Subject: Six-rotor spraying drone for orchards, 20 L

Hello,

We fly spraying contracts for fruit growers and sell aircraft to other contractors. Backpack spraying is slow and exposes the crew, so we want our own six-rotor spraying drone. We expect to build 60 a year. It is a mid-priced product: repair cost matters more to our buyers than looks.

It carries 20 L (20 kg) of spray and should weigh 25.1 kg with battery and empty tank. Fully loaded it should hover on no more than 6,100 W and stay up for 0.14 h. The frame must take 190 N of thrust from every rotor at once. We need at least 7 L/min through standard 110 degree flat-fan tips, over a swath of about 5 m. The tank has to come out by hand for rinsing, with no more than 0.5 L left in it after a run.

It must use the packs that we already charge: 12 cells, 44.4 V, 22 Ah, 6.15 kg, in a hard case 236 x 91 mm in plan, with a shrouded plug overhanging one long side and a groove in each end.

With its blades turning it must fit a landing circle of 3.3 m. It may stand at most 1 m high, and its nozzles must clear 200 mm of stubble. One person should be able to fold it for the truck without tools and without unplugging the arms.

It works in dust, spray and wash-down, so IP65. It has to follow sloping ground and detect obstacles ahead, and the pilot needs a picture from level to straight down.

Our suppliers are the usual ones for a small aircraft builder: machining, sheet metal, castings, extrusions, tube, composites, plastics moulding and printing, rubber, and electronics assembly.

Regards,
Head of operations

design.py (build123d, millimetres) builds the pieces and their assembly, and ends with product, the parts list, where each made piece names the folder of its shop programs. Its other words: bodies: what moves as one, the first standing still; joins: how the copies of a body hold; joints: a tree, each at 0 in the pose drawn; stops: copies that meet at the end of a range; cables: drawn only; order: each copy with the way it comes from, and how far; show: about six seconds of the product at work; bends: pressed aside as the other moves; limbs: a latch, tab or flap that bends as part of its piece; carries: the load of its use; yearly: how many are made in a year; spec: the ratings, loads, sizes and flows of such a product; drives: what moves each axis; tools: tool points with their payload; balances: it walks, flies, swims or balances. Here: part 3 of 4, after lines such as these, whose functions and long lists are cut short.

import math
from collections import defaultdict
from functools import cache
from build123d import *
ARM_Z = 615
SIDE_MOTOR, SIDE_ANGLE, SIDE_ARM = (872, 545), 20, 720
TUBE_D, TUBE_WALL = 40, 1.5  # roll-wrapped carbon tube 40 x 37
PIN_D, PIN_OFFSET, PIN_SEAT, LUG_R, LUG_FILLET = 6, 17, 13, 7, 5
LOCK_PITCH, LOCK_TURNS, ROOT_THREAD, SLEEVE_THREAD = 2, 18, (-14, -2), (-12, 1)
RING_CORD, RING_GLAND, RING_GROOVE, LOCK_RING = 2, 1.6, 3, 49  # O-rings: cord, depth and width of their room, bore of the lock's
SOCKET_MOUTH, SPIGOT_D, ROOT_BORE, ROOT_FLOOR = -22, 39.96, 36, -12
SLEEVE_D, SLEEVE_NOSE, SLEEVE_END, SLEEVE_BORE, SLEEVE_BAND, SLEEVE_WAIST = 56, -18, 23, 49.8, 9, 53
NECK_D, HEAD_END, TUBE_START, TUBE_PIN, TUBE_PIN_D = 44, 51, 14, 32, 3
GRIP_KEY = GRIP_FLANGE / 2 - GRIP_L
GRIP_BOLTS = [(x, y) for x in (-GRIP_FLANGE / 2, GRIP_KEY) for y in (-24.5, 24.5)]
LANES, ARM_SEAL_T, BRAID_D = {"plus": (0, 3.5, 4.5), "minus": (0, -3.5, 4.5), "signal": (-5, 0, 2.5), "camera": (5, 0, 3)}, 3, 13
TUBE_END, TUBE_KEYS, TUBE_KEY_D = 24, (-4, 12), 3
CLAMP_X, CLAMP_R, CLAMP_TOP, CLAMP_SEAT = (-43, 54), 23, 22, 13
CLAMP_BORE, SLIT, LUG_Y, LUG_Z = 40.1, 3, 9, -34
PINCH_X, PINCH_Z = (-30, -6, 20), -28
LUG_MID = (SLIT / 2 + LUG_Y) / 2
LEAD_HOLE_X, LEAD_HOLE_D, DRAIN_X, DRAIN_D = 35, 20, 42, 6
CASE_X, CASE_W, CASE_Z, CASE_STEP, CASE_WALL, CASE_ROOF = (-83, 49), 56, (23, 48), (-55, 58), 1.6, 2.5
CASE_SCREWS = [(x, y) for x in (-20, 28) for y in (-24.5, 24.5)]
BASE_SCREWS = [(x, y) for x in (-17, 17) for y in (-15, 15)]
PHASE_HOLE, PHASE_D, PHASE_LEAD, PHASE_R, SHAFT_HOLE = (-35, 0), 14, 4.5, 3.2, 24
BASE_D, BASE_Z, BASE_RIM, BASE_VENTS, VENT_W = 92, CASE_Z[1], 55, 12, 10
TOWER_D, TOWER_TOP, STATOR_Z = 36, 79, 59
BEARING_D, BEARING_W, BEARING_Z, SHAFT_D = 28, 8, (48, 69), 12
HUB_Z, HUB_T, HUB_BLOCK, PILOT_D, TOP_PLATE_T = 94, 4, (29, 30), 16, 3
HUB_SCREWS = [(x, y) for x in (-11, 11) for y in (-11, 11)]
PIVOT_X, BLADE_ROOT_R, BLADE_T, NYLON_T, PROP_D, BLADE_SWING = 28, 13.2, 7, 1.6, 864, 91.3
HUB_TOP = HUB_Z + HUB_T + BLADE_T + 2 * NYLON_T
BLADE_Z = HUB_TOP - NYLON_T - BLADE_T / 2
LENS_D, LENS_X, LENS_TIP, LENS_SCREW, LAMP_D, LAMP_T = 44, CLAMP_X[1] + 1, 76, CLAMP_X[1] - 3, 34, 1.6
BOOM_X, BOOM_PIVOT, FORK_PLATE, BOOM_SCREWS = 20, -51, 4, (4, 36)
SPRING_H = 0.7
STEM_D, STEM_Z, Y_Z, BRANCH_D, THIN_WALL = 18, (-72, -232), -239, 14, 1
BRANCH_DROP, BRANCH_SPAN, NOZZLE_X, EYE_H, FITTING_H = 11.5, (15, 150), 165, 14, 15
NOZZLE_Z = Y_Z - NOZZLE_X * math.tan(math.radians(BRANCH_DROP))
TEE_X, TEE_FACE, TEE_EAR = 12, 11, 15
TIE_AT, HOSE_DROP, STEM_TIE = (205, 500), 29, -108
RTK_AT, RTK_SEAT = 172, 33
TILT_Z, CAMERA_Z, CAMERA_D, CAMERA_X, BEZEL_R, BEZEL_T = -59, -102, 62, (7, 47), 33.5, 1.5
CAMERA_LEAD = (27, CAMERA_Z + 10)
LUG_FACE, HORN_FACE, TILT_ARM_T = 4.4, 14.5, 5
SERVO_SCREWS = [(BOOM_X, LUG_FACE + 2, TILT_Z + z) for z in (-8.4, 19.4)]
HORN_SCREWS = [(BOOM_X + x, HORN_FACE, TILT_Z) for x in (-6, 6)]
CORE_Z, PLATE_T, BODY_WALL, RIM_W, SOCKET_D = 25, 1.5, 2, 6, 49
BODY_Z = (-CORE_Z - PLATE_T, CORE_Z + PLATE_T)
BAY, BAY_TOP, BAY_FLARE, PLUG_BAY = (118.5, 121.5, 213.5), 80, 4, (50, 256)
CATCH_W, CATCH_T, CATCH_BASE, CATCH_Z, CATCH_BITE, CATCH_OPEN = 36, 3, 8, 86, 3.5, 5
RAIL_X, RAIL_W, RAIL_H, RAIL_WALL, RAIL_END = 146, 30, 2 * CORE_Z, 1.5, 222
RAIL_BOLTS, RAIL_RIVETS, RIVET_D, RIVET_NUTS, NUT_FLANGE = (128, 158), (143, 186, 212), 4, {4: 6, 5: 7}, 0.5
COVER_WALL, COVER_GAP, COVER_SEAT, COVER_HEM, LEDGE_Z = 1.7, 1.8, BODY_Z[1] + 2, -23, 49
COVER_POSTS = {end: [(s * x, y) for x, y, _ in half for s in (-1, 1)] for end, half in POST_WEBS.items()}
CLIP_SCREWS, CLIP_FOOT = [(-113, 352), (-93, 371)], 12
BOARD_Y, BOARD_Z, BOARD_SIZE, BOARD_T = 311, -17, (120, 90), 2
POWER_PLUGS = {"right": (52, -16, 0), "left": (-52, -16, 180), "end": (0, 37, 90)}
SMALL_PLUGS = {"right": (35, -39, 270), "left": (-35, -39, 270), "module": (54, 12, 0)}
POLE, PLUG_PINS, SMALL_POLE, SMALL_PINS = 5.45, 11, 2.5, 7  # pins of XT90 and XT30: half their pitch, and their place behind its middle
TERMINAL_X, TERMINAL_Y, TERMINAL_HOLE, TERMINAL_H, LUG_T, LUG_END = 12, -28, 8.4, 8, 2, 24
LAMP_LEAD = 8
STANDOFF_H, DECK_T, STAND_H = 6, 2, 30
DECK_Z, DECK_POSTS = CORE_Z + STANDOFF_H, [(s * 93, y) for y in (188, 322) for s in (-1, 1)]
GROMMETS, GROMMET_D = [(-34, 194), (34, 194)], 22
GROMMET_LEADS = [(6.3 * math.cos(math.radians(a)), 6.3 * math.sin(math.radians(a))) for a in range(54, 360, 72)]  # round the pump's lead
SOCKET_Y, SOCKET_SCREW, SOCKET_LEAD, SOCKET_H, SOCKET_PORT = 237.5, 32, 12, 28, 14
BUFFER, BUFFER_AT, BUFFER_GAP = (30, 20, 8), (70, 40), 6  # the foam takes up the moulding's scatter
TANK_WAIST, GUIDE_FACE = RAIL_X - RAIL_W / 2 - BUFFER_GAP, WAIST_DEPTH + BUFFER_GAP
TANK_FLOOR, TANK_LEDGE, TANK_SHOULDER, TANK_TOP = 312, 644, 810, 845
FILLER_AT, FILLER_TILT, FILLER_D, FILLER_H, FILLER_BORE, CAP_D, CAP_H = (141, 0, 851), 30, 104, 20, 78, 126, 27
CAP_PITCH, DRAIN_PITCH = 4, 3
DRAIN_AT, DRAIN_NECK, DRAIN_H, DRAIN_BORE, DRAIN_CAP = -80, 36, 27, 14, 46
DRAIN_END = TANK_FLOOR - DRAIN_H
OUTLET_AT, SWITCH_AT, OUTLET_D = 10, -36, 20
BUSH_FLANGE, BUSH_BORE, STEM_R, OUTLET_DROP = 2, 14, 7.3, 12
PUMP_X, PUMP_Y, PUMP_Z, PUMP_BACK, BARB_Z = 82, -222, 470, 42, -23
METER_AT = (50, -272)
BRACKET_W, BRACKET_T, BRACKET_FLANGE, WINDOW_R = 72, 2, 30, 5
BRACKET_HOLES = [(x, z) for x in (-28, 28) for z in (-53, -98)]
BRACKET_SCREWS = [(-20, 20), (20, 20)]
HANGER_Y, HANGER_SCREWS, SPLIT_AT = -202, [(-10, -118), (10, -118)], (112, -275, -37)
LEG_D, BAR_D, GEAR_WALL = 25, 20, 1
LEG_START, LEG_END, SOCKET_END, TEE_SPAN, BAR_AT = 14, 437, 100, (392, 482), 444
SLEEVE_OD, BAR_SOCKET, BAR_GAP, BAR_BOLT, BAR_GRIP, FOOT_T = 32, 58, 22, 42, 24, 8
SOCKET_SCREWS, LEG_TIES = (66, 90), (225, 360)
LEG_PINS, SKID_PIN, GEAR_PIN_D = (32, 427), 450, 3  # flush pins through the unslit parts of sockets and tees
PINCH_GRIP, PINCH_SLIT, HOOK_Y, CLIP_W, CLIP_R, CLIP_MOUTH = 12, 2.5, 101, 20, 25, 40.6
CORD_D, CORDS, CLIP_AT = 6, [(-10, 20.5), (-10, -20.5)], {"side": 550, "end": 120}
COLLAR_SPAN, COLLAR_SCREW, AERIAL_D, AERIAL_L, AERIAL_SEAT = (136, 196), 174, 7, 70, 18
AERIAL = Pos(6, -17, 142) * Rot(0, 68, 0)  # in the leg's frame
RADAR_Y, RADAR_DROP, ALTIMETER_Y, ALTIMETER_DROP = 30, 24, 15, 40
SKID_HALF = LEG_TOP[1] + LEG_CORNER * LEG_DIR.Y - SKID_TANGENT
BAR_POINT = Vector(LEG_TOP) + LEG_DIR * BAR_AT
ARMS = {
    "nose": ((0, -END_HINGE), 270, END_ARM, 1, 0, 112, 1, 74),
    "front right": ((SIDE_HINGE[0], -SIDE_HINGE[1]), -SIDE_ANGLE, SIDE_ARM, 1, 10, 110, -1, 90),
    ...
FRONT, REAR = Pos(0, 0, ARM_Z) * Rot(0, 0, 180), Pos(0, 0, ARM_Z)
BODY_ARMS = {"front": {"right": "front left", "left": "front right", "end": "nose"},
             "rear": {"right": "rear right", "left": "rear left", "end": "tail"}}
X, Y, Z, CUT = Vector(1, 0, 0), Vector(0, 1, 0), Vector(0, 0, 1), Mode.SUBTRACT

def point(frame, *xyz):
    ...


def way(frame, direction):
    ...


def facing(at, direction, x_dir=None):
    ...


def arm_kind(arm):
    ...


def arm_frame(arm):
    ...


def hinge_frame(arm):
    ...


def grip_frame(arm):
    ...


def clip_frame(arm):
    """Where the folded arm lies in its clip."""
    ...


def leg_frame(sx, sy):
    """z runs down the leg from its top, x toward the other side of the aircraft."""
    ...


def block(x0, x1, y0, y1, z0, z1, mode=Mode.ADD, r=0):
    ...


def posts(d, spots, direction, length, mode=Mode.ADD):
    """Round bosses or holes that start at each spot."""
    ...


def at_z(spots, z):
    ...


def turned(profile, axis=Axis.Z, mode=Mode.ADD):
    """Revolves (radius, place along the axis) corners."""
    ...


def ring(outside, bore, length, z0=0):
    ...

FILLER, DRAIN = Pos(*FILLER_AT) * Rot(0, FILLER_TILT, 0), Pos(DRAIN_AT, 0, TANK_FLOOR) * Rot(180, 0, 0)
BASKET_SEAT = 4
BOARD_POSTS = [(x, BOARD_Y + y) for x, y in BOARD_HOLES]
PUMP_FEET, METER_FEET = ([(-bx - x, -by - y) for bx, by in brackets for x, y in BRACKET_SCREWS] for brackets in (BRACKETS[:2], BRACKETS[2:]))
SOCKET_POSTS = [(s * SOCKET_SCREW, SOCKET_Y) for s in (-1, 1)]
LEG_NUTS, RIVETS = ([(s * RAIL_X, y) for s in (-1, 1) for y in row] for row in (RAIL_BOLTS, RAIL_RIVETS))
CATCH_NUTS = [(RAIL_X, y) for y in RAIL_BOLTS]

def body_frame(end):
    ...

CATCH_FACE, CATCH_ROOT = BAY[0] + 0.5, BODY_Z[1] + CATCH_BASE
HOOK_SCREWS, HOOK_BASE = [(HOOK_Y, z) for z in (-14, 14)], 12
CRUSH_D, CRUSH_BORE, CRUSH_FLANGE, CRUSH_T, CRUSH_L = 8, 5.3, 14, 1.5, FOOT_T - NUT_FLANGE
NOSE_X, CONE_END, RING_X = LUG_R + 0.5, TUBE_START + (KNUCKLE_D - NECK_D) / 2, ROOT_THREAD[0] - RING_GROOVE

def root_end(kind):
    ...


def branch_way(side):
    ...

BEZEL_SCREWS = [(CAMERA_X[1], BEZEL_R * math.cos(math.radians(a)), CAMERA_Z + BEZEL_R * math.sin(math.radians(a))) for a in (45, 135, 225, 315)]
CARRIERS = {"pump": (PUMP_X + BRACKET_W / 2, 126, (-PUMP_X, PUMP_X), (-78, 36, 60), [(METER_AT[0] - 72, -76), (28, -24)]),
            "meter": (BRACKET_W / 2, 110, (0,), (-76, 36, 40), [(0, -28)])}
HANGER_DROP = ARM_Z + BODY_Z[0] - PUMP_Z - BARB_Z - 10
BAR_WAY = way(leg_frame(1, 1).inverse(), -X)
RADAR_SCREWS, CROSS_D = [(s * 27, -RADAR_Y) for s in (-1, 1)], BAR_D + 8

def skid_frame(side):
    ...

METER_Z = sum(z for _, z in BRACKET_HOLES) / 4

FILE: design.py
def make_tilt_servo():
    with BuildPart() as piece:
        block(BOOM_X - 6, BOOM_X + 6, -12, 10.4, TILT_Z - 6, TILT_Z + 17)
        block(BOOM_X - 6, BOOM_X + 6, LUG_FACE, LUG_FACE + 2, TILT_Z - 6, TILT_Z + 21.6)
        block(BOOM_X - 4, BOOM_X + 4, LUG_FACE, LUG_FACE + 2, TILT_Z - 10.6, TILT_Z)
        posts(2.3, SERVO_SCREWS, -Y, 2, CUT)
        posts(5.06, [(BOOM_X, 10.4, TILT_Z)], -Y, 8, CUT)
    return piece.part


def make_servo_output():
    with BuildPart() as piece:
        posts(5, [(BOOM_X, 2.5, TILT_Z)], Y, 10)
        block(BOOM_X - 8.5, BOOM_X + 8.5, 11, HORN_FACE, TILT_Z - 3.5, TILT_Z + 3.5)
        posts(2.5, HORN_SCREWS, -Y, 4, CUT)
    return piece.part


def make_camera():
    with BuildPart() as piece:
        turned([(0, -22), (16, -22), (16, 0), (28.8, 0), (28.8, 4), (22.5, 4), (22.5, 11), (18, 11), (17, 9), (8, 10.5), (0, 11)])
    return piece.part


def make_camera_pad():
    return ring(30, 10, 6)  # squeezed to 4 behind the camera


def make_ring_lamp():
    return ring(57.6, 45.2, 6, 4)


PHASES = [(PHASE_R * math.cos(math.radians(a)), PHASE_R * math.sin(math.radians(a))) for a in (0, 120, 240)]


def make_lead_bush():
    with BuildPart() as piece:
        r = PHASE_D / 2
        turned([(0, -1.2), (r + 1.5, -1.2), (r + 1.5, 0), (r, 0), (r, 5.2), (r + 0.6, 5.2), (r - 0.4, 7), (0, 7)])
        posts(PHASE_LEAD, at_z(PHASES, -2), Z, 10, CUT)
    return piece.part


def grommet(wall, bore):
    with BuildPart() as piece:
        r = GROMMET_D / 2
        turned([(bore / 2, -2), (r + 3, -2), (r + 3, 0), (r, 0), (r, wall), (r + 2, wall), (r, wall + 2), (bore / 2, wall + 2)])
    return piece.part


def make_grommet():
    return grommet(BRACKET_T, GROMMET_D - 4)


def make_body_grommet():
    """Each lead pierces the membrane, which closes round it."""
    with BuildPart() as piece:
        add(grommet(PLATE_T, 4))
        posts(2.5, at_z(GROMMET_LEADS, -2), Z, PLATE_T + 4, CUT)
    return piece.part


# ---- Standard parts
@cache
def cap_screw(d, length):
    head, key = {2.5: (4.5, 2), 3: (5.5, 2.5), 4: (7, 3), 5: (8.5, 4), 6: (10, 5)}[d]
    with BuildPart() as piece:
        turned([(0, -length), (0.39 * d, -length), (d / 2, 0.12 * d - length), (d / 2, 0), (head / 2, 0), (head / 2, 0.9 * d), (head / 2 - 0.08 * d, d), (0, d)])
        with BuildSketch(Plane.XY.offset(d)):
            RegularPolygon(key / 2, 6, major_radius=False)
        extrude(amount=-0.55 * d, mode=CUT)
    return piece.part


@cache
def tapping_screw(d, length):
    head, high = {2.2: (4.2, 1.8), 2.9: (5.5, 2.4), 4.2: (8, 3.5)}[d]
    with BuildPart() as piece:
        turned([(0, -length), (0.1 * d, -length), (d / 2, 0.8 * d - length), (d / 2, 0), (head / 2, 0), (head / 2, 0.58 * high), (0.33 * head, high), (0, high)])
        with BuildSketch(Plane.XY.offset(high)):
            Rectangle(d, 0.2 * d)
            Rectangle(0.2 * d, d)
        extrude(amount=-high / 2, mode=CUT)
    return piece.part


@cache
def locknut(d):
    flats, body_h, high = {4: (7, 3.2, 5), 5: (8, 4.7, 6.2), 6: (10, 5.2, 7)}[d]
    with BuildPart() as piece:
        with BuildSketch():
            RegularPolygon(flats / 2, 6, major_radius=False)
        extrude(amount=body_h)
        turned([(0, body_h), (0.47 * flats, body_h), (0.47 * flats, high - 0.5), (0.4 * flats, high), (0, high)])
        posts(d, [(0, 0, 0)], Z, high, CUT)
    return piece.part


def dowel(d, length):
    with BuildPart() as piece:
        turned([(0, 0), (0.4 * d, 0), (d / 2, 0.1 * d), (d / 2, length - 0.1 * d), (0.4 * d, length), (0, length)])
    return piece.part


def set_screw(d, length):
    with BuildPart() as piece:
        turned([(0, -length), (0.39 * d, -length), (d / 2, 0.12 * d - length), (d / 2, 0), (0, 0)])
        with BuildSketch():
            RegularPolygon(d / 4, 6, major_radius=False)
        extrude(amount=-0.65 * d, mode=CUT)
    return piece.part


def o_ring(bore):
    with BuildPart() as piece:
        Torus((bore + RING_CORD) / 2, RING_CORD / 2)
    return piece.part


def clinch_nut():
    with BuildPart() as piece:
        turned([(2, -0.9), (2.7, -0.9), (2.7, 0), (3.95, 0), (3.95, 2), (2, 2)])
    return piece.part


# Rivets and rivet nuts are drawn without the bulge that setting raises behind the wall
def rivet_nut(d):
    r = RIVET_NUTS[d] / 2
    with BuildPart() as piece:
        turned([(d / 2, NUT_FLANGE), (r + 0.5, NUT_FLANGE), (r + 0.5, 0), (r, 0), (r, -14), (0, -14), (0, -13), (d / 2, -13)])
    return piece.part


def make_rivet():
    r = RIVET_D / 2
    with BuildPart() as piece:
        turned([(1.1, 1.4), (2.5, 1.2), (2 * r, 0.4), (2 * r, 0), (r, 0), (r, -7.5), (r - 0.5, -8), (0, -8), (0, -3), (1.1, -3)])
    return piece.part


def insert(d, length):
    return ring(d + 1, d, length, -length)


# ---- Where each copy goes, what holds it, and in which order
PLACES, BODIES, STANDARD, CLIPS, GRIPS = defaultdict(list), defaultdict(list, frame=[]), {}, {}, {}
JOINS, JOINTS, STOPS, DRIVES, BENDS, ORDER, CABLES = [], [], [], [], [], [], []


def xyz(v):
    return [round(c, 4) for c in Vector(v)]


def fit(name, place, on="frame"):
    PLACES[name].append(place)
    BODIES[on].append(f"{name}-{len(PLACES[name])}")
    return BODIES[on][-1]


def put(steps, copies, direction=None, travel=0, **how):
    step = {"put": copies if isinstance(copies, list) else [copies], **how}
    steps.append(step if direction is None else {**step, "from": xyz(direction), "travel": travel})
    return copies


def put_group(steps, name, inner, direction=None, travel=0, **how):
    steps.append({"group": name, "steps": inner})
    put(steps, "@" + name, direction, travel, **how)

def join(how, first, *others):
    JOINS.extend([other, first, how] for other in others)


def fasten(steps, name, frame, spots, outward, on="frame", travel=30):
    """Standard parts whose +z points outward, one at each spot, put in one step."""
    out = way(frame, outward)
    return put(steps, [fit(name, facing(point(frame, *spot), out), on) for spot in spots], out, travel)


def screws(steps, d, length, frame, spots, outward, on="frame"):
    """Every screw without a locknut is set with medium thread lock."""
    name = f"Screw M{d}x{length}"
    STANDARD[name] = f"ISO4762 M{d}x{length}"
    return fasten(steps, name, frame, spots, outward, on, length + 2)


def tappers(steps, d, length, frame, spots, outward, on="frame"):
    name = f"Tapping screw {d}x{length}"
    STANDARD[name] = f"TAPPING {d}x{length}"
    return fasten(steps, name, frame, spots, outward, on, length + 2)


def bolts(steps, d, length, grip, frame, spots, outward, on="frame", washer=0):
    """Screws with locknuts, and washers of that thickness under both."""
    if washer:
        STANDARD[f"Washer M{d}"] = f"ISO7089 M{d}"
        fasten(steps, f"Washer M{d}", frame, spots, outward, on, 8)
    spots = [Vector(spot) + outward * washer for spot in spots]
    screws(steps, d, length, frame, spots, outward, on)
    STANDARD[f"Locknut M{d}"] = f"ISO10511 M{d}"
    if washer:
        fasten(steps, f"Washer M{d}", frame, [spot - outward * (grip + washer) for spot in spots], -outward, on, length - grip + 2)
    fasten(steps, f"Locknut M{d}", frame, [spot - outward * (grip + 2 * washer) for spot in spots], -outward, on, length - grip + 2)


def inserts(steps, d, length, host, frame, spots, outward, on="frame"):
    name = f"Insert M{d}x{length}"
    STANDARD[name] = f"INSERT M{d}x{length}"
    join("press", host, *fasten(steps, name, frame, spots, outward, on, length + 2))  # set with heat into their knurls


def pinch_bolts(steps, frame, outside, heights, on="frame"):
    bolts(steps, 4, 20, PINCH_GRIP, frame, [(outside / 2 + 4.5, PINCH_GRIP / 2, z) for z in heights], Y, on, washer=0.8)


def hinge(name, on, moves, frame, at, axis, **more):
    JOINTS.append({"name": name, "type": "hinge", "on": on, "moves": moves, "at": xyz(point(frame, *at)), "axis": xyz(way(frame, axis)), **more})


def stop(joint, at, *between):
    STOPS.append({"joint": joint, "at": at, "between": list(between)})


WORLD, BLADE_ASIDE = Pos(0, 0, 0), 12


def buffers(steps, host, frame, spots, inward):
    """Foam buffers that the tank's waist squeezes by a quarter."""
    out = way(frame, inward)
    join("glue", host, *put(steps, [fit("Tank buffer", facing(point(frame, *spot), out, out.cross(Z))) for spot in spots], out, 10))


def cords(steps, catch, arm):
    """The two rubber cords of the clip that holds a folded arm."""
    frame = clip_frame(arm)
    along = way(frame, X)
    CLIPS[arm] = catch, put(steps, [fit("Clip cord", facing(point(frame, 0, y, z), along)) for y, z in CORDS], along, CLIP_W + 2)
    join("glue", catch, *CLIPS[arm][1])


def set_in_rails(name, rails, plate, frame, spots, up):
    """Closed rivets or rivet nuts through a plate and the rail's wall."""
    for copy, (x, y) in zip(fasten(ORDER, name, frame, at_z(spots, up * BODY_Z[1]), Z * up, travel=16), spots):
        join("crimp", copy, plate, rails[point(frame, x, y, 0).X < 0])


def build_body(end, rails):
    """The bonds between core, plates and rails also seal the bay."""
    frame, name, lower, middle, upper = body_frame(end), end.capitalize(), [], [], []
    floor = put(lower, fit(f"{name} bottom plate", frame * Pos(0, 0, BODY_Z[0])))
    core = put(middle, fit(f"{name} body", frame))
    roof = put(upper, fit(f"{name} top plate", frame * Pos(0, 0, CORE_Z)))
    inserts(middle, 3, 6, core, frame, at_z(BOARD_POSTS, BOARD_Z), Z)
    inserts(middle, 4, 8, core, frame, at_z(CLIP_SCREWS + METER_FEET * (end == "front"), -CORE_Z), -Z)
    if end == "front":
        STANDARD.update({"Clinch nut": "CLINCH M4", "Standoff": f"STANDOFF M3x{STANDOFF_H}"})
        join("press", floor, *fasten(lower, "Clinch nut", frame, at_z(PUMP_FEET, -CORE_Z), Z, travel=5))
        join("snap", floor, *put(lower, [fit("Body grommet", frame * Pos(x, y, BODY_Z[0])) for x, y in GROMMETS], -Z, 10))
        join("press", roof, *put(upper, [fit("Standoff", frame * Pos(x, y, CORE_Z)) for x, y in DECK_POSTS], -Z, 10))
    else:
        inserts(middle, 4, 8, core, frame, at_z(SOCKET_POSTS, COVER_SEAT), Z)
    put_group(ORDER, f"{end} floor", lower, -Z, 20)
    put_group(ORDER, f"{end} core", middle, Z, 60)
    GRIPS.update({arm: fit("Root clamp", grip_frame(arm)) for arm in BODY_ARMS[end].values()})
    put(ORDER, [GRIPS[arm] for arm in BODY_ARMS[end].values()], Z, 60)
    put_group(ORDER, f"{end} roof", upper, Z, 70)
    for plate, up in ((floor, -1), (roof, 1)):
        join("glue", plate, core, *rails)
        set_in_rails("Rivet", rails, plate, frame, RIVETS, up)
    set_in_rails("Rivet nut M5", rails, floor, frame, LEG_NUTS, -1)
    if end == "rear":
        set_in_rails("Rivet nut M4", rails, roof, frame, CATCH_NUTS, 1)
    on_board, soldering = frame * Pos(0, BOARD_Y, BOARD_Z), []
    board = put(soldering, fit("Power board", on_board))
    for kind, table in (("Power plug", POWER_PLUGS), ("Small plug", SMALL_PLUGS)):
        join("solder", board, *put(soldering, [fit(kind, on_board * Pos(x, y, BOARD_T) * Rot(0, 0, a)) for x, y, a in table.values()], Z, 10))
    terminals = [(s * TERMINAL_X, TERMINAL_Y) for s in (-1, 1)]
    join("solder", board, *fasten(soldering, "Board terminal", on_board, at_z(terminals, BOARD_T), Z, travel=10))
    put_group(ORDER, f"{end} board", soldering, path=[[0, 0, 12], xyz(way(frame, Y) * 6), [0, 0, 58]])
    screws(ORDER, 3, 8, frame, at_z(BOARD_POSTS, BOARD_Z + BOARD_T), Z)
    put(ORDER, [fit("Cable lug", on_board * Pos(x, y, BOARD_T + TERMINAL_H)) for x, y in terminals], path=[[0, 0, 12], xyz(way(frame, Y) * 10), [0, 0, 48]])
    screws(ORDER, 6, 8, on_board, at_z(terminals, BOARD_T + TERMINAL_H + LUG_T), Z)
    buffers(ORDER, core, frame, [(s * BUFFER_AT[0], GUIDE_FACE, 0) for s in (-1, 1)], -Y)
    arm = BODY_ARMS[end]["end"]
    cords(ORDER, put(ORDER, fit(f"{arm.capitalize()} clip", frame), way(frame, Y - X) - Z * 0.2, 30), arm)
    screws(ORDER, 4, 20, frame, at_z(CLIP_SCREWS, BODY_Z[0] - CLIP_FOOT), -Z)


def build_frame():
    rails = put(ORDER, [fit(name, REAR * Pos(s * RAIL_X, 0, 0)) for name, s in (("Right rail", 1), ("Left rail", -1))])
    for end in BODY_ARMS:
        build_body(end, rails)
    for beam, s, name in zip(rails, (1, -1), ("right", "left")):
        buffers(ORDER, beam, REAR, [(s * (RAIL_X - RAIL_W / 2), y, 0) for y in (-BUFFER_AT[1], BUFFER_AT[1])], X * -s)
        face = RAIL_X + RAIL_W / 2
        join("crimp", beam, *fasten(ORDER, "Rivet nut M4", REAR, [(s * face, y, z) for y, z in HOOK_SCREWS], X * s, travel=16))
        cords(ORDER, put(ORDER, fit(f"{name.capitalize()} hook", REAR), X * s, 20), f"front {name}")
        screws(ORDER, 4, 20, REAR, [(s * (face + HOOK_BASE), y, z) for y, z in HOOK_SCREWS], X * s)
        join("glue", beam, put(ORDER, fit("Tank pad", REAR * Pos(s * RAIL_X, 0, RAIL_H / 2)), Z, 20))
    join("glue", rails[0], put(ORDER, fit("Tank key", REAR), -X, 15))


# The radars' leads run behind the left front leg, and under the crossbar and the support tube
LEAD_LEG, HANGING_AERIAL = leg_frame(-1, -1), facing((-140, -285, 330), -Z)
LEAD_BAR, BAR_TIES = facing((0, 0, BAR_POINT.Z), Y, -X), (-250, -110)
LEAD_CROSSBAR, CROSSBAR_TIES = facing((0, -BAR_POINT.Y, BAR_POINT.Z), X, Y), (-170, -62)


def gear_pins(steps, host, frame, hand, *heights):
    join("press", host, *fasten(steps, "Gear pin", frame, [(0, -hand * SLEEVE_OD / 2, z) for z in heights], Y * hand, travel=SLEEVE_OD + 4))


def build_gear():
    gear, middle = [], Pos(0, 0, BAR_POINT.Z)
    tube = put(gear, fit("Support tube", middle * facing((0, 0, 0), Y, Z)))
    hanger = middle * Pos(0, ALTIMETER_Y, 0)
    join("clamp", tube, put(gear, fit("Altimeter hanger", hanger), Y, 360))
    pinch_bolts(gear, hanger * facing((0, 0, 0), Y, Z), BAR_D + 6, [0])
    for sy in (-1, 1):
        frame = middle * Pos(0, sy * BAR_POINT.Y, 0) * Rot(0, 0, 90 + 90 * sy)
        tee = put(gear, fit("Front cross tee" if sy < 0 else "Rear cross tee", frame), Y * sy, 45)
        bolts(gear, 4, 30, BAR_GRIP, frame, [(BAR_GRIP / 2, BAR_BOLT, 0)], X)
        join("clamp", tee, put(gear, fit("Crossbar", frame * Plane(origin=(0, 0, 0), z_dir=X, x_dir=way(frame.inverse(), way(leg_frame(1, sy), Y).cross(X))).location), X, 260))
        pinch_bolts(gear, frame * facing((0, 0, 0), X, Z), CROSS_D, [0])
    for sx in (-1, 1):
        side, bending = [], []
        foot, up = skid_frame(sx).position, way(skid_frame(sx), Y)
        skid = put(bending, fit("Skid", skid_frame(sx)))
        for sy in (-1, 1):
            # the foam is stretched on
            join("press", skid, put(bending, fit("Skid foam", facing(foot + Y * (sy * SKID_HALF), (Y * sy).cross(up), Y * sy)), along=skid))
        put_group(side, f"skid {sx}", bending)
        for sy in (-1, 1):
            frame = leg_frame(sx, sy)
            rise = way(frame, -Z)
            tee = put(side, fit("Leg tee", frame * Pos(0, 0, BAR_AT)), rise, 55)
            leg = put(side, fit("Leg", frame * Pos(0, 0, LEG_START)), rise, 55)
            join("clamp", tee, leg, skid)
            gear_pins(side, tee, frame, sx * sy, LEG_PINS[1], SKID_PIN)
            pinch_bolts(side, frame, SLEEVE_OD, [TEE_SPAN[0] + 10, TEE_SPAN[1] - 7])
            if sy < 0:
                collar = put(side, fit("Aerial holder" if sx < 0 else "Leg clip", frame), rise, 210)
                join("clamp", leg, collar)
                pinch_bolts(side, frame, SLEEVE_OD, [COLLAR_SCREW])
                cords(side, collar, "rear left" if sx < 0 else "rear right")
                if sx < 0:
                    join("glue", collar, put(side, fit("Aerial", frame * AERIAL), way(frame * AERIAL, Z), 25))
            socket = put(side, fit("Leg socket A" if sx == sy else "Leg socket B", Pos(frame.position) * Rot(0, 0, 90 - 90 * sy)), rise, 95)
            join("clamp", leg, socket)
            gear_pins(side, socket, frame, sx * sy, LEG_PINS[0])
            pinch_bolts(side, frame, SLEEVE_OD, SOCKET_SCREWS)
        put_group(gear, f"side frame {sx}", side, X * sx, 45)
        for sy in (-1, 1):
            bolts(gear, 4, 30, BAR_GRIP, leg_frame(sx, sy) * Pos(0, 0, BAR_AT), [BAR_WAY * BAR_BOLT + Y * (BAR_GRIP / 2 * sx * sy)], Y * (sx * sy))
    for name, frame, drop in (("Forward radar", middle * Pos(0, -BAR_POINT.Y - RADAR_Y, 0), RADAR_DROP), ("Altimeter", hanger, ALTIMETER_DROP)):
        put(gear, fit(name, frame * Pos(0, 0, -drop)), -Z, 20)
        screws(gear, 4, 10, frame, [(x, 0, 4 - drop) for x, _ in RADAR_SCREWS], Z)
    put_group(ORDER, "landing gear", gear, -Z, 30)
    spots = [(x, s * y) for s in (-1, 1) for x, y in LEG_NUTS]
    fasten(ORDER, "Crush sleeve", REAR, at_z(spots, BODY_Z[0] - FOOT_T), -Z, travel=12)
    screws(ORDER, 5, 20, REAR, at_z(spots, BODY_Z[0] - FOOT_T - CRUSH_T), -Z)
    join("tie", "Leg-1", *put(ORDER, [fit("Leg tie", LEAD_LEG * Pos(0, 0, z)) for z in LEG_TIES], in_place="tied"))
    for bar_copy, frame, places in ((tube, LEAD_BAR, BAR_TIES), ("Crossbar-1", LEAD_CROSSBAR, CROSSBAR_TIES)):
        join("tie", bar_copy, *put(ORDER, [fit("Bar tie", frame * Pos(0, 0, z)) for z in places], in_place="tied"))


def motor_frame(arm):
    return arm_frame(arm) * Pos(ARMS[arm][2], 0, 0)


def build_motor(arm):
    frame, link, rotor, steps, bell_steps, lamp = motor_frame(arm), f"{arm} arm", f"{arm} rotor", [], [], []
    spin = Pos(frame.position) * Rot(0, 0, ARMS[arm][7])
    base = put(steps, fit("Motor base", frame, link))
    for z in reversed(BEARING_Z):  # 6001-2RS, with a rubber seal on each side
        rings = put(steps, [fit("Bearing outer ring", frame * Pos(0, 0, z), link), fit("Bearing inner ring", frame * Pos(0, 0, z), rotor)], -Z, 35)
        join("press", base, rings[0])
        if z == BEARING_Z[1]:
            between = frame * Pos(0, 0, BEARING_Z[0] + BEARING_W)
            put(steps, [fit("Bearing spacer", between, link), fit("Shaft spacer", between, rotor)], -Z, 25)
    stator = put(steps, fit("Stator", frame, link), Z, 30)
    join("glue", base, stator)
    case = put(steps, fit("Controller case", frame, link), -Z, 20)
    screws(steps, 4, 8, frame, at_z(BASE_SCREWS, CASE_Z[1] - CASE_ROOF), -Z, link)
    join("snap", put(steps, fit("Lead bush", frame * Pos(*PHASE_HOLE, CASE_Z[1] - CASE_ROOF), link), -Z, 30), case, base)
    bell = put(bell_steps, fit("Motor bell", spin, rotor))
    shaft = put(bell_steps, fit("Motor shaft", spin, rotor), Z, 50)
    magnets = put(bell_steps, fit("Magnet ring", spin, rotor), -Z, 35)
    join("press", shaft, bell)
    join("glue", bell, magnets)
    put_group(steps, f"{arm} bell", bell_steps, Z, 40)
    put(steps, fit("Thrust washer", frame * Pos(0, 0, BASE_Z - 2), rotor), -Z, 30)
    # The screw draws bell, inner rings and spacer against the shaft's head; it carries the thrust and none of the torque.
    screws(steps, 5, 12, frame, [(0, 0, BASE_Z - 2)], -Z, rotor)
    controller = put(steps, fit("Speed controller", frame, link), -Z, 35)
    join("glue", put(steps, fit("Case lid", frame * Pos(0, 0, CLAMP_TOP), link), -Z, 10), controller, case)
    clamp = put(steps, fit("Motor clamp", frame, link), -Z, 10)
    screws(steps, 3, 16, frame, at_z(CASE_SCREWS, CLAMP_SEAT), -Z, link)
    lens = put(lamp, fit("Lens", frame * Pos(LENS_X, 0, 0), link))
    # the board is potted in the lens, as the clamp behind it is slit and drained
    join("glue", lens, put(lamp, fit("Lamp board", frame * Pos(LENS_X + 0.4, 0, 0) * Rot(0, 90, 0), link), way(frame, -X), 12))
    put(lamp, fit("Lens gasket", frame * Pos(CLAMP_X[1], 0, 0) * Rot(0, 90, 0), link), way(frame, -X), 10)
    put_group(steps, f"{arm} lamp", lamp, way(frame, X), 12)
    for s in (-1, 1):
        screws(steps, 2.5, 6, frame, [(LENS_SCREW, s * CLAMP_R, 0)], Y * s, link)
    hinge(rotor, link, rotor, frame, (0, 0, BEARING_Z[1]), Z * ARMS[arm][6])
    DRIVES.append({"joint": rotor, "by": [stator, magnets], "rated": 4, "peak": 8, "speed": 24000, "brake": False})
    return steps, clamp


def in_line(arm):
    """The rotor angle that lays the blades along the arm, on a side arm turned a little away from the tank."""
    _, heading, length, side, _, _, sense, blades = ARMS[arm]
    return {f"{arm} rotor": ((heading + BLADE_ASIDE * side * (length == SIDE_ARM) - blades) * sense + 90) % 180 - 90}


def ready(arm):
    """Sleeve run back, blades in line and boom swung aside."""
    boom = {f"{arm} boom": -90 * ARMS[arm][3]} if ARMS[arm][2] == SIDE_ARM else {}
    return {f"{arm} lock": 360 * LOCK_TURNS, **in_line(arm), **boom}


def folded(arm):
    return {**ready(arm), f"{arm} fold": ARMS[arm][5]}


FOLDS_AFTER = {"rear right": ready("front right"), "rear left": ready("front left"),
               "front right": {**ready("front right"), **folded("rear right")}, "front left": {**ready("front left"), **folded("rear left")},
               "nose": {**ready("front right"), **folded("rear right"), **folded("front right")},
               "tail": {**ready("front left"), **folded("rear left")}}


def build_arm(arm):
    length, side, _, angle = ARMS[arm][2:6]
    frame, kind, link, steps = hinge_frame(arm), arm_kind(arm), f"{arm} arm", []
    out, up, across = way(frame, X), way(frame, Z), facing((0, 0, 0), X, Y)
    head = put(steps, fit("Hinge head", frame, link))
    join("press", head, put(steps, fit("Hinge bush", frame * Pos(0, PIN_OFFSET, 0), link), up, 25))
    root = put(steps, fit(f"{kind.capitalize()} hinge root", frame), -out, 25)
    join("press", root, put(steps, fit("Hinge pin", frame * Pos(0, PIN_OFFSET, -PIN_SEAT)), up, 35))
    join("glue", root, put(steps, fit("Nose seal" if arm == "nose" else "Arm seal", frame * Pos(ROOT_FLOOR - ARM_SEAL_T, 0, 0) * across), -out, 95))
    STANDARD.update({"Lock ring": f"ORING {LOCK_RING}x{RING_CORD}", "Root ring": f"ORING {TUBE_D}x{RING_CORD}", "Tube key": f"ISO4026 M{TUBE_KEY_D}x5"})
    lock_ring = put(steps, fit("Lock ring", frame * Pos(RING_X + RING_GROOVE / 2, 0, 0) * across), -out, 95)
    join("snap", root, lock_ring)
    join("press", root, put(steps, fit("Root ring", frame * Pos(SOCKET_MOUTH - RING_GROOVE / 2, 0, 0) * across), -out, 85))
    tube = put(steps, fit(f"{arm.capitalize()} tube", frame, link), out, 45)
    join("glue", head, tube)
    for s in (-1, 1):
        join("press", head, *fasten(steps, "Tube pin", frame, [(TUBE_PIN, s * (NECK_D / 2 - 6.1), 0)], Y * s, link, 10))
    sleeve = put(steps, fit(f"{kind.capitalize()} lock sleeve", frame, f"{arm} sleeve"), path=[xyz(out * 8 * LOCK_PITCH), xyz(out * (length + 40))], lead=LOCK_PITCH, at=xyz(frame.position))
    if arm.startswith("front"):
        mount = arm_frame(arm) * Pos(RTK_AT, 0, 0) * facing((0, 0, 0), X * side, Y * side)
        fitting = []
        holder = put(fitting, fit("Antenna mount", mount, link))
        inserts(fitting, 6, 8, holder, mount, [(0, RTK_SEAT, 0)], Y, link)
        put(fitting, fit("Antenna", arm_frame(arm) * Pos(RTK_AT, 0, RTK_SEAT), link), Z, 10)
        put_group(steps, f"{arm} antenna", fitting, out, length - RTK_AT + 40)
        join("clamp", tube, holder)
        pinch_bolts(steps, mount, TUBE_D + 6, [0], link)
    motor, clamp = build_motor(arm)
    put_group(steps, f"{arm} motor", motor, out, 115)
    join("clamp", tube, clamp)
    for s in (-1, 1):
        fasten(steps, "Tube key", motor_frame(arm), [(x, s * CLAMP_R, 0) for x in TUBE_KEYS], Y * s, link, 8)
    screws(steps, 4, 16, motor_frame(arm), [(x, -LUG_Y, PINCH_Z) for x in PINCH_X], -Y, link)
    put_group(ORDER, link, steps, out, 85)
    join("clamp", root, GRIPS[arm])
    screws(ORDER, 4, 10, grip_frame(arm), [(GRIP_KEY, 0, BODY_Z[1])], Z)
    bolts(ORDER, 4, 60, 2 * BODY_Z[1], grip_frame(arm), at_z(GRIP_BOLTS, BODY_Z[1]), Z)
    # Open, the arm is held by its sleeve; folded, by the rubber cords of its clip.
    hinge(f"{arm} fold", "frame", link, frame, (0, PIN_OFFSET, 0), Z, range=[0, angle], after={**FOLDS_AFTER[arm], **ready(arm)}, holds_by=[sleeve, root])
    # The sleeve leaves its thread after five turns and is slid the rest of the way, staying on the tube
    JOINTS.append({"name": f"{arm} lock", "type": "screw", "on": link, "moves": f"{arm} sleeve", "at": xyz(frame.position), "axis": xyz(out),
                   "pitch": LOCK_PITCH, "range": [0, 360 * (HEAD_END - SLEEVE_NOSE) / LOCK_PITCH], "comes_out": True, "holds_by": [lock_ring, sleeve]})
    stop(f"{arm} lock", 0, sleeve, head)
    stop(f"{arm} fold", 0, head, root)
    catch, its_cords = CLIPS[arm]
    stop(f"{arm} fold", angle, tube, catch)
    BENDS.extend([cord, tube] for cord in its_cords)
    if kind == "side":
        for s in TIE_AT:
            join("tie", tube, put(ORDER, fit("Hose tie", arm_frame(arm) * Pos(s, 0, 0), link), in_place="tied"))


def tee_side(arm):
    return 1 if "left" in arm else -1


def build_boom(arm):
    frame, link, boom, steps = motor_frame(arm), f"{arm} arm", f"{arm} boom", []
    axis = frame * Pos(BOOM_X, 0, 0)
    fork = put(ORDER, fit("Boom fork", frame, link), -Z, 10)
    screws(ORDER, 3, 10, frame, [(x, LUG_MID, LUG_Z - FORK_PLATE) for x in BOOM_SCREWS], -Z, link)
    stem = put(steps, fit("Boom stem", axis * Pos(0, 0, STEM_Z[1]), boom))
    root, hub = put(steps, fit("Boom root", axis, boom), Z, 40), put(steps, fit("Boom hub", axis * Pos(0, 0, Y_Z), boom), -Z, 30)
    join("glue", stem, root, hub)
    for s in (-1, 1):
        along = way(frame, branch_way(s))
        branch = put(steps, fit("Boom branch", facing(point(axis, 0, 0, Y_Z) + along * BRANCH_SPAN[0], along), boom), along, 25)
        eye = axis * Pos(s * NOZZLE_X, 0, NOZZLE_Z) * Rot(0, 0, 90 - 90 * s)
        join("glue", branch, hub, put(steps, fit("Nozzle holder", eye, boom), along, 25))
        put(steps, [fit(name, eye * Pos(0, 0, -EYE_H / 2), boom) for name in ("Nozzle body", "Nozzle cap")], -Z, 30)
        put(steps, fit("Nozzle fitting", eye * Pos(0, 0, EYE_H / 2), boom), Z, 12)
    s = tee_side(arm)
    put(steps, fit("Boom tee", frame * Pos(TEE_X, s * (TEE_FACE + 8), Y_Z + TEE_EAR) * Rot(0, 0, 90 - 90 * s), boom), way(frame, Y * s), 15)
    tappers(steps, 2.9, 13, frame, [(TEE_X, s * (TEE_FACE + 4), Y_Z)], Y * s, boom)
    to_hose = Vector(TEE_X - BOOM_X, s * (TEE_FACE + 8))
    join("tie", stem, put(steps, fit("Stem tie", axis * facing((0, 0, STEM_TIE), -to_hose, Z), boom), in_place="tied"))
    put_group(ORDER, boom, steps, -Z, 30)
    washer = put(ORDER, fit("Disc spring", frame * Pos(BOOM_X + 7 - SPRING_H, 0, BOOM_PIVOT) * Rot(0, 90, 0), link), way(frame, Y), 25)
    bolts(ORDER, 5, 30, 22, frame, [(BOOM_X + 11, 0, BOOM_PIVOT)], X, link)
    hinge(boom, link, boom, frame, (BOOM_X, 0, BOOM_PIVOT), X, range=[-90, 90], holds_by=[washer, root])
    for angle in (-90, 90):
        stop(boom, angle, root, fork)


def build_propeller(arm):
    rotor, steps = f"{arm} rotor", []
    frame = Pos(motor_frame(arm).position) * Rot(0, 0, ARMS[arm][7])
    hub = put(steps, fit("Propeller hub", frame, rotor))
    pivots = [(s * PIVOT_X, 0) for s in (1, -1)]
    STANDARD["Friction washer"] = "NYLON M6"
    washers = fasten(steps, "Friction washer", frame, at_z(pivots, HUB_Z + HUB_T), Z, rotor, 15)
    for k, washer in enumerate(washers):
        name, place = f"{arm} blade {k + 1}", frame * Rot(0, 0, 180 * k) * Pos(PIVOT_X, 0, BLADE_Z)
        blade_copy = put(steps, fit("Anticlockwise blade" if ARMS[arm][6] > 0 else "Clockwise blade", place, name), Z, 20)
        hinge(name, rotor, name, place, (0, 0, 0), Z, range=[-BLADE_SWING, BLADE_SWING], holds_by=[washer, blade_copy])
        for angle in (-BLADE_SWING, BLADE_SWING):
            stop(name, angle, blade_copy, hub)
    fasten(steps, "Friction washer", frame, at_z(pivots, HUB_TOP - NYLON_T), Z, rotor, 10)
    put(steps, fit("Hub plate", frame * Pos(0, 0, HUB_TOP), rotor), Z, 10)
    fasten(steps, "Pivot bolt", frame, at_z(pivots, HUB_TOP + TOP_PLATE_T), Z, rotor)
    STANDARD["Locknut M6"] = "ISO10511 M6"
    fasten(steps, "Locknut M6", frame, at_z(pivots, HUB_Z), -Z, rotor, 10)
    put_group(ORDER, f"{arm} propeller", steps, Z, 20)
    screws(ORDER, 4, 25, frame, at_z(HUB_SCREWS, HUB_TOP + TOP_PLATE_T), Z, rotor)


def build_camera():
    frame, link, steps = motor_frame("nose"), "nose arm", []
    put(ORDER, fit("Camera mount", frame, link), -Z, 10)
    screws(ORDER, 3, 10, frame, [(x, LUG_MID, LUG_Z - FORK_PLATE) for x in BOOM_SCREWS], -Z, link)
    servo, output = put(ORDER, [fit("Tilt servo", frame, link), fit("Servo output", frame, "camera")], way(frame, Y), 30)
    tappers(ORDER, 2.2, 6.5, frame, SERVO_SCREWS, Y, link)
    housing = put(steps, fit("Camera housing", frame, "camera"))
    lens = frame * Pos(CAMERA_X[1] - 10, 0, CAMERA_Z) * Rot(0, 90, 0)
    join("glue", housing, put(steps, fit("Camera pad", lens * Pos(0, 0, -26), "camera"), way(frame, X), 45))
    for name, place in (("Camera", lens), ("Ring lamp", lens), ("Camera bezel", lens * Pos(0, 0, 10))):
        put(steps, fit(name, place, "camera"), way(frame, X), 40)
    tappers(steps, 2.2, 6.5, frame, [Vector(spot) + X * BEZEL_T for spot in BEZEL_SCREWS], X, "camera")
    put_group(ORDER, "camera", steps, way(frame, Y), 12)
    screws(ORDER, 2.5, 8, frame, [Vector(spot) + Y * TILT_ARM_T for spot in HORN_SCREWS], Y, "camera")
    hinge("camera tilt", link, "camera", frame, (BOOM_X, 8, TILT_Z), Y, range=[0, 90])
    DRIVES.append({"joint": "camera tilt", "by": [servo, output], "rated": 0.1, "peak": 0.2, "speed": 300, "brake": False})


def build_pumps():
    floor = ARM_Z + BODY_Z[0]
    for kind, frame in (("meter", Pos(*METER_AT, floor)), ("pump", Pos(0, PUMP_Y + PUMP_BACK, floor))):
        steps, units = [], CARRIERS[kind][2]
        plate = put(steps, fit(f"{kind.capitalize()} bracket", frame))
        join("snap", plate, *put(steps, [fit("Grommet", frame * Pos(x, 0, z) * Rot(-90, 0, 0)) for x, z in CARRIERS[kind][4]], -Y, 10))
        if kind == "meter":
            put(steps, fit("Flow meter", frame), -Y, 20)
        else:
            put(steps, fit("Tee hanger", frame), -Y, 20)
            tappers(steps, 2.9, 13, frame, [(x, BRACKET_T, z) for x, z in HANGER_SCREWS], Y)
            put(steps, fit("Suction tee", facing((0, PUMP_Y, PUMP_Z + BARB_Z), -Y, -X)), -Z, 50)
            tappers(steps, 2.9, 13, WORLD, [(0, HANGER_Y, floor - HANGER_DROP - 4)], -Z)
            for x, name in zip(units, ("left pump", "right pump")):  # each is pushed sideways onto its stub of suction hose
                place = Pos(x, PUMP_Y, PUMP_Z)
                unit = put(steps, [fit(name.capitalize(), place), fit("Pump rotor", place, name)], X * (x / PUMP_X), 80)
                hinge(name, "frame", name, place, (0, 0, 50), Z)
                DRIVES.append({"joint": name, "by": unit, "rated": 0.17, "peak": 0.35, "speed": 21000, "brake": False})
        screws(steps, 4, 8, frame, [(u + x, BRACKET_T, z) for u in units for x, z in BRACKET_HOLES], Y)
        put_group(ORDER, kind, steps, -Z, 150)
        screws(ORDER, 4, 10, frame, [(u + x, y, -BRACKET_T) for u in units for x, y in BRACKET_SCREWS], -Z)
    x, y, z = SPLIT_AT
    for s in (-1, 1):
        join("glue", "Front bottom plate-1", put(ORDER, fit("Tee mount", Pos(s * x, y, ARM_Z + z) * Rot(0, 0, 90 - 90 * s)), -Z, 15))
        put(ORDER, fit("Hose tee", facing((s * (x + 8), y, ARM_Z + z - TEE_EAR), -Z, Y * s)), X * s, 15)
        tappers(ORDER, 2.9, 13, REAR, [(s * (x + 4), y, z)], X * s)


DECK = {"Flight controller": (0, 284), "Power module": (0, 224), "Receiver": (66, 222), "CAN hub": (-66, 222), "Compass stand": (0, 342)}
COMPASS = Vector(*DECK["Compass stand"], DECK_Z + DECK_T + STAND_H)
RADIO_STOP, STOP_PORT = Vector(21, 284, DECK_Z + DECK_T + 18), DECK_Z + DECK_T + 21  # on top of the flight controller


def build_deck():
    plate = put(ORDER, fit("Controller plate", FRONT * Pos(0, 0, DECK_Z)), Z, 20)
    screws(ORDER, 3, 6, FRONT, at_z(DECK_POSTS, DECK_Z + DECK_T), Z)
    # held by foam adhesive pads
    join("glue", plate, *put(ORDER, [fit(name, FRONT * Pos(x, y, DECK_Z + DECK_T)) for name, (x, y) in DECK.items()], Z, 20))
    join("glue", "Flight controller-1", put(ORDER, fit("Radio stop", FRONT * Pos(RADIO_STOP)), Z, 20))
    join("glue", "Compass stand-1", put(ORDER, fit("Satellite unit", FRONT * Pos(COMPASS)), Z, 20))
    put(ORDER, fit("Socket gasket", REAR * Pos(0, SOCKET_Y, BODY_Z[1])), Z, 20)
    socket = REAR * Pos(0, SOCKET_Y, COVER_SEAT)
    put(ORDER, [fit("Battery socket", socket), *(fit("Socket contact", socket * Pos(s * SOCKET_LEAD, 0, 0)) for s in (-1, 1))], Z, 20)
    screws(ORDER, 4, 12, REAR, at_z(SOCKET_POSTS, COVER_SEAT + 4), Z)
    put(ORDER, fit("Battery catch", REAR), Z, 60)
    screws(ORDER, 4, 16, REAR, at_z(CATCH_NUTS, CATCH_ROOT), Z)
    for end, name in (("front", "Canopy"), ("rear", "Rear cover")):
        frame, steps = body_frame(end), []
        put(ORDER, fit(f"{end.capitalize()} gasket", frame * Pos(0, 0, BODY_Z[1])), Z, 60)
        inserts(steps, 3, 6, put(steps, fit(name, frame)), frame, at_z(COVER_POSTS[end], BODY_Z[1]), -Z)
        put_group(ORDER, name, steps, Z, 170)
        screws(ORDER, 3, 60, frame, at_z(COVER_POSTS[end], BODY_Z[0]), -Z)


TANK_LIFT, BATTERY_LIFT = 390, 170


def build_tank():
    steps = []
    tank = put(steps, fit("Tank", WORLD, "tank"))
    for name, frame in (("Filler neck", FILLER), ("Drain neck", DRAIN)):
        join("weld", tank, put(steps, fit(name, frame, "tank"), way(frame, Z), 10))
    for name, x in (("Tank outlet", OUTLET_AT), ("Level switch", SWITCH_AT)):
        bush = put(steps, fit("Tank bush", Pos(x, 0, TANK_FLOOR - BUSH_FLANGE), "tank"), -Z, 12)
        join("snap", tank, bush)
        join("snap", bush, put(steps, fit(name, Pos(x, 0, TANK_FLOOR - BUSH_FLANGE), "tank"), -Z, 45))
    put(steps, fit("Drain gasket", Pos(DRAIN_AT, 0, DRAIN_END - 1.8), "tank"), -Z, 10)
    put(steps, fit("Drain cap", Pos(DRAIN_AT, 0, DRAIN_END + FILLER_H) * Rot(180, 0, 0), "tank"), -Z, 30)
    join("rests", "Filler neck-1", put(steps, fit("Filler basket", FILLER * Pos(0, 0, BASKET_SEAT), "tank"), way(FILLER, Z), 70))
    put_group(ORDER, "tank", steps, Z, TANK_LIFT)
    lid = []
    cap = put(lid, fit("Tank cap", FILLER, "cap"))
    # the gasket is sprung into the thread's relief
    join("press", cap, put(lid, fit("Cap gasket", FILLER * Pos(0, 0, FILLER_H - 0.2), "cap"), way(FILLER, -Z), 25))
    join("snap", cap, put(lid, fit("Vent valve", FILLER * Pos(0, 0, CAP_H + 2), "cap"), way(FILLER, Z), 20))
    put_group(ORDER, "cap", lid, way(FILLER, Z), 30)
    pack = put(ORDER, fit("Battery", REAR, "battery"), Z, BATTERY_LIFT)
    # The outlet's hose and the level switch's lead are uncoupled before the tank is lifted
    for name, y, lift, more in (("tank", 0, TANK_LIFT, {}), ("battery", sum(BAY[1:]) / 2, BATTERY_LIFT, {"after": {"battery catch": CATCH_OPEN}, "holds_by": "hand"})):
        JOINTS.append({"name": f"{name} lift", "type": "slide", "on": "frame", "moves": name, "at": [0, y, ARM_Z], "axis": [0, 0, 1], "range": [0, lift], "comes_out": True, **more})
    stop("tank lift", 0, tank, "Tank pad-1")
    stop("battery lift", 0, pack, "Rear bottom plate-1")
    JOINTS.append({"name": "cap", "type": "screw", "on": "tank", "moves": "cap", "at": xyz(FILLER.position), "axis": xyz(way(FILLER, Z)),
                   "pitch": CAP_PITCH, "range": [0, 360 * FILLER_H / CAP_PITCH], "comes_out": True})


# ---- Cables and hoses
def cable(d, finish, *corners, bend=3.2):
    """A run through (body, point) corners, each rounded to so many diameters where there is room."""
    spots = [Vector(spot) for _, spot in corners]
    legs = [b - a for a, b in zip(spots, spots[1:])]
    wants = [0] + [bend * d * math.tan(math.radians(u.get_angle(v)) / 2) for u, v in zip(legs, legs[1:])] + [0]
    room = [min(1, (leg.length - 0.2) / max(a + b, 1e-6)) for leg, a, b in zip(legs, wants, wants[1:])]
    through = [[corners[0][0], xyz(spots[0]), xyz(legs[0].normalized())]]
    for k in range(1, len(spots) - 1):
        u, v, back = legs[k - 1].normalized(), legs[k].normalized(), wants[k] * min(room[k - 1], room[k])
        for spot, heading in [(spots[k] - u * back, u), (spots[k] + v * back, v)] if back > 0.5 else [(spots[k], (u + v).normalized())]:
            through.append([corners[k][0], xyz(spot), xyz(heading)])
    CABLES.append({"d": d, "finish": finish, "through": through + [[corners[-1][0], xyz(spots[-1]), xyz(legs[-1].normalized())]]})


def run(on, frame, *spots):
    return [(on, point(frame, *spot)) for spot in spots]


def fixed(frame, *spots):
    return run("frame", frame, *spots)

def through_arm(arm, lane):
    """From the root's open end through its seal, over the hinge and up the tube; the waves are slack for the fold."""
    frame, (y, z, _) = hinge_frame(arm), LANES[lane]
    return fixed(frame, (root_end(arm_kind(arm)) + 14, y, z), (ROOT_FLOOR, y, z)) + \
        run(f"{arm} arm", frame, (TUBE_START, y, z), (BRAID_END + 5, y, z), *((BRAID_END + 30 + 42 * k, y, z + 11 * (-1) ** k) for k in range(8)))


RED, BLACK, CLEAR = "red rubber", "black rubber", "clear"
PLUG_Z, TURN_Y, DECK_PORT, BRAID_END = BOARD_Z + BOARD_T + 5.5, SOCKET_Y - 3.2, DECK_Z + DECK_T + 8, 70


def signal_lead(end, socket):
    """From the radio stop, which can cut the signal, to an arm's root; those for the rear body go through the left rail, away from the supply."""
    if end == "front":
        s, y = {"right": (1, 295), "left": (-1, 295), "end": (1, 302)}[socket]
        return fixed(FRONT, (RADIO_STOP.X + s * 14, y, STOP_PORT), (s * 58, y, STOP_PORT), (s * 58, y, 10))
    y, z, onward = {"right": (282, 4, [(-60, 249), (66, 249)]), "left": (276, 8, [(-78, 240)]), "end": (270, 12, [(-72, 242), (-66, 280)])}[socket]
    return fixed(FRONT, (RADIO_STOP.X + 14, y, STOP_PORT), (68, y, STOP_PORT), (68, y, z), (92, TURN_Y, z), (RAIL_X, TURN_Y, z)) + \
        fixed(REAR, (-RAIL_X, TURN_Y, z), (-100, TURN_Y, z), *at_z(onward, z))


def wire_motors():
    for end, arms in BODY_ARMS.items():
        for socket, arm in arms.items():
            x, y, heading = POWER_PLUGS[socket]
            mouth, frame, link = body_frame(end) * Pos(x, BOARD_Y + y, PLUG_Z) * Rot(0, 0, heading) * Pos(15, 0, 0), motor_frame(arm), f"{arm} arm"
            inside = root_end(arm_kind(arm))
            for s, lane, colour in ((-1, "plus", RED), (1, "minus", BLACK)):
                lead_in = fixed(mouth, (0, s * POLE, 0), (9, s * POLE, 0))
                if socket != "end":
                    lead_in += fixed(arm_frame(arm), (inside - 12, s * 4, -3))
                cable(LANES[lane][2], colour, *lead_in, *through_arm(arm, lane), *run(link, frame, (-60, s * 3.5, 0), (36, s * 3.5, 0), (36, s * 3.5, CASE_Z[0])))
            cable(LANES["signal"][2], BLACK, *signal_lead(end, socket), *fixed(arm_frame(arm), (inside - 16, 0, 7)), *through_arm(arm, "signal"),
                  *run(link, frame, (-60, 0, 6), (30, 0, 6), (30, 0, CASE_Z[0])))
            # a braided sleeve guards the leads where they bend round the knuckle
            cable(BRAID_D, BLACK, *fixed(hinge_frame(arm), (ROOT_FLOOR, 0, 0)), *run(link, hinge_frame(arm), (BRAID_END, 0, 0)))
            cable(2, BLACK, *run(link, frame, (42, 0, CASE_Z[0]), (42, 0, LAMP_LEAD), (LENS_X + 0.4, 0, LAMP_LEAD)))
            for dx, dy in PHASES:
                cable(PHASE_LEAD, BLACK, *run(link, frame, (PHASE_HOLE[0] + dx, dy, 38), (PHASE_HOLE[0] + dx, dy, STATOR_Z - 2.5)))


def wire_bodies():
    near, lug_y, lug_z = BOARD_Y + SMALL_PLUGS["right"][1] - 10, BOARD_Y + TERMINAL_Y - LUG_END, BOARD_Z + BOARD_T + TERMINAL_H + 3.5
    # The front board's plus and minus lie one above the other in the right rail, so that their fields cancel at the compass.
    for s, colour in ((1, RED), (-1, BLACK)):
        x, y, z = s * SOCKET_LEAD, SOCKET_Y + 3.2, s * 3.2
        cable(6, colour, *fixed(REAR, (x, y, COVER_SEAT), (x, y, lug_z), (x, lug_y, lug_z)))
        cable(6, colour, *fixed(REAR, (x, TURN_Y, COVER_SEAT), (x, TURN_Y, z), (RAIL_X, TURN_Y, z)), *fixed(FRONT, (-RAIL_X, TURN_Y, z), (x, TURN_Y, z), (x, lug_y, lug_z)))
    gx, gy = GROMMETS[1]
    low = BOARD_Z + BOARD_T + 3

    def drop(s, hole, top, bottom):
        """Down through one of the holes in the grommet on the aircraft's side s."""
        dx, dy = (0, 0) if hole is None else GROMMET_LEADS[hole]
        return fixed(FRONT, (-s * (gx + dx), gy + dy, top), (-s * (gx + dx), gy + dy, bottom))

    def port(s, x, y=190):
        return fixed(FRONT, (-s * x, 204 - (s > 0), DECK_PORT), (-s * x, y, DECK_PORT))

    for s, arm in ((1, "front right"), (-1, "front left")):
        side = ARMS[arm][3]
        cable(4, BLACK, *fixed(FRONT, (-s * 35, near, low), (-s * gx, TURN_Y - 10, low + 2)), *drop(s, None, low + 2, -70), *fixed(WORLD, (s * 36, PUMP_Y, 500), (s * (PUMP_X - 29), PUMP_Y, 500)))
        cable(2.5, BLACK, *fixed(FRONT, (-s * 36, 288, DECK_PORT), (-s * 50, 288, DECK_PORT), (-s * 50, 288, 14), (-s * 32, 262, 14)), *drop(s, 1, 14, -60),
              *fixed(WORLD, (s * 32, PUMP_Y, 512), (s * (PUMP_X - 29), PUMP_Y, 512)))
        cable(2.5, BLACK, *fixed(FRONT, COMPASS + (-s * 26, 0, 5), COMPASS + (-s * 50, 0, 5), (-s * 75, 312, 50), (-s * 75, 308, 18), (-s * 72, 244, 18)), *drop(s, 0, 18, -38),
              *fixed(WORLD, (s * 70, -225, 577), (s * 150, -240, 575)), *fixed(arm_frame(arm), (-10, side * 8, -38)),
              *run(f"{arm} arm", arm_frame(arm), (70, side * 14, -27), (105, side * 27, -6), (125, side * 22, 22), (140, 0, RTK_SEAT + 7), (RTK_AT - 13.5, 0, RTK_SEAT + 7)))
    # One aerial is bonded in the holder on the left front leg, and one hangs from it as the thick end of its lead.
    cable(2.5, BLACK, *port(-1, 56), *drop(-1, 2, DECK_PORT, -46), *fixed(WORLD, (-70, -203, 560)), *fixed(LEAD_LEG, (14, -28, 60), (-12, -25, 118)), *fixed(LEAD_LEG * AERIAL, (0, 0, -14), (0, 0, 0)))
    cable(2.5, BLACK, *port(-1, 62), *drop(-1, 4, DECK_PORT, -50), *fixed(WORLD, (-70, -206, 556)), *fixed(LEAD_LEG, (17, -28, 60), (34, -3, 128)),
          *fixed(WORLD, (-142, -270, 420), point(HANGING_AERIAL, 0, 0, -20), HANGING_AERIAL.position))
    cable(AERIAL_D, BLACK, *fixed(HANGING_AERIAL, (0, 0, 0), (0, 0, AERIAL_L)))
    cable(2.5, BLACK, *port(1, 56), *drop(1, 2, DECK_PORT, -57), *fixed(WORLD, (METER_AT[0], -245, 558), (METER_AT[0], -292, 558), (METER_AT[0], -292, ARM_Z + BODY_Z[0] + METER_Z + 30)))
    cable(2.5, BLACK, *port(1, 62, 187), *drop(1, 3, DECK_PORT, -48), *fixed(WORLD, (26, -172, 564), (28, -125, 564), (134, -115, 560), (134, 30, 540), (134, 30, TANK_FLOOR - 12)),
          *run("tank", WORLD, (SWITCH_AT, 30, TANK_FLOOR - 12), (SWITCH_AT, 6.7, TANK_FLOOR - 12)))
    y, z, under, behind = -BAR_POINT.Y, BAR_POINT.Z, BAR_D / 2 + 2, -LEG_D / 2 - 2
    starts = ([*port(1, 74, 183), *drop(-1, 3, DECK_PORT + 4, -56)], [*port(1, 68, 192), *drop(1, 4, DECK_PORT, -53), *fixed(WORLD, (10, -212, 561))])
    tails = ([(-44, y - 1.4, z - under), (-44, y - RADAR_Y, z - RADAR_DROP - 20), (-28, y - RADAR_Y, z - RADAR_DROP - 20)],
             [(-40, y + 1.4, z - under), (-16, y + 60, z - 16), (0, BAR_TIES[0] - 20, z - under), (0, BAR_TIES[1] + 30, z - under), (0, -55, z - 60), (0, ALTIMETER_Y - 42, z - 60)])
    for k, (start, tail) in enumerate(zip(starts, tails)):
        x, (first, second) = 1.4 * (2 * k - 1), CROSSBAR_TIES
        cable(2.5, BLACK, *start, *fixed(WORLD, (-70, -212 - 3 * k, 553)),
              *fixed(LEAD_LEG, (x, -26, 56), (x, -19, SOCKET_END + 5), (x, -19, COLLAR_SPAN[1] + 5), (x, behind, LEG_TIES[0] - 8), (x, behind, LEG_TIES[1] + 12), (x, -20, TEE_SPAN[0]), (x, -20, BAR_AT + 6)),
              *fixed(WORLD, (first - 35, y + 12 + x, z - 20), (first - 10, y + x, z - under), (first + 10, y + x, z - under), ((first + second) / 2, y + x, z - under - 5), (second - 10, y + x, z - under), *tail))
    # One lead serves camera and servo; it forks in the nose's motor clamp.
    frame, (lead_x, lead_z), fork = motor_frame("nose"), CAMERA_LEAD, (10, 0, -6)
    cable(LANES["camera"][2], BLACK, *fixed(FRONT, (-66, 241, DECK_PORT), (-66, 276, DECK_PORT), (-66, 280, 12), (-30, 345, 12), (-5, 366, 4)), *through_arm("nose", "camera"),
          *run("nose arm", frame, (-60, 0, -6), fork))
    cable(2.5, BLACK, *run("nose arm", frame, fork, (DRAIN_X, 1.35, -6), (DRAIN_X, 1.35, -48), (40, 54, -74)), *run("camera", frame, (lead_x, 54, lead_z), (lead_x, 12.5, lead_z)))
    cable(2.5, BLACK, *run("nose arm", frame, fork, (DRAIN_X, -1.35, -6), (DRAIN_X, -1.35, -47), (42, -26, -47), (BOOM_X, -26, -47), (BOOM_X, -12, TILT_Z + 12)))
    x, y, _ = SMALL_PLUGS["module"]
    cable(3, RED, *fixed(FRONT, (x + 10, BOARD_Y + y, low), (75, BOARD_Y + y, low), (66, BOARD_Y + y - 4, 60), (36, 238, 58), (38, 224, DECK_PORT), (27, 224, DECK_PORT)))
    for a, b in (((8, 244), (8, 260)), ((-27, 224), (-43, 224))):
        cable(2.5, BLACK, *fixed(FRONT, (*a, DECK_PORT), (*b, DECK_PORT)))
    cable(2.5, BLACK, *fixed(FRONT, (0, 302, DECK_Z + DECK_T + 18), (0, 302, COMPASS.Z + 5), COMPASS + (0, -26, 5)))
    # The flight controller's six motor signals enter the radio stop by one lead.
    cable(3, BLACK, *fixed(FRONT, RADIO_STOP + (-29, -12, 0), RADIO_STOP + (-29, -12, 10), RADIO_STOP + (-14, -12, 10)))
    for s in (-1, 1):
        cable(2, BLACK, *fixed(FRONT, (s * 54, 240 + (s < 0), DECK_PORT + 3), (s * 54, 264, DECK_PORT + 5), (s * 36, 264, DECK_PORT + 5)))


OUTLET_Z = TANK_FLOOR - BUSH_FLANGE - OUTLET_DROP
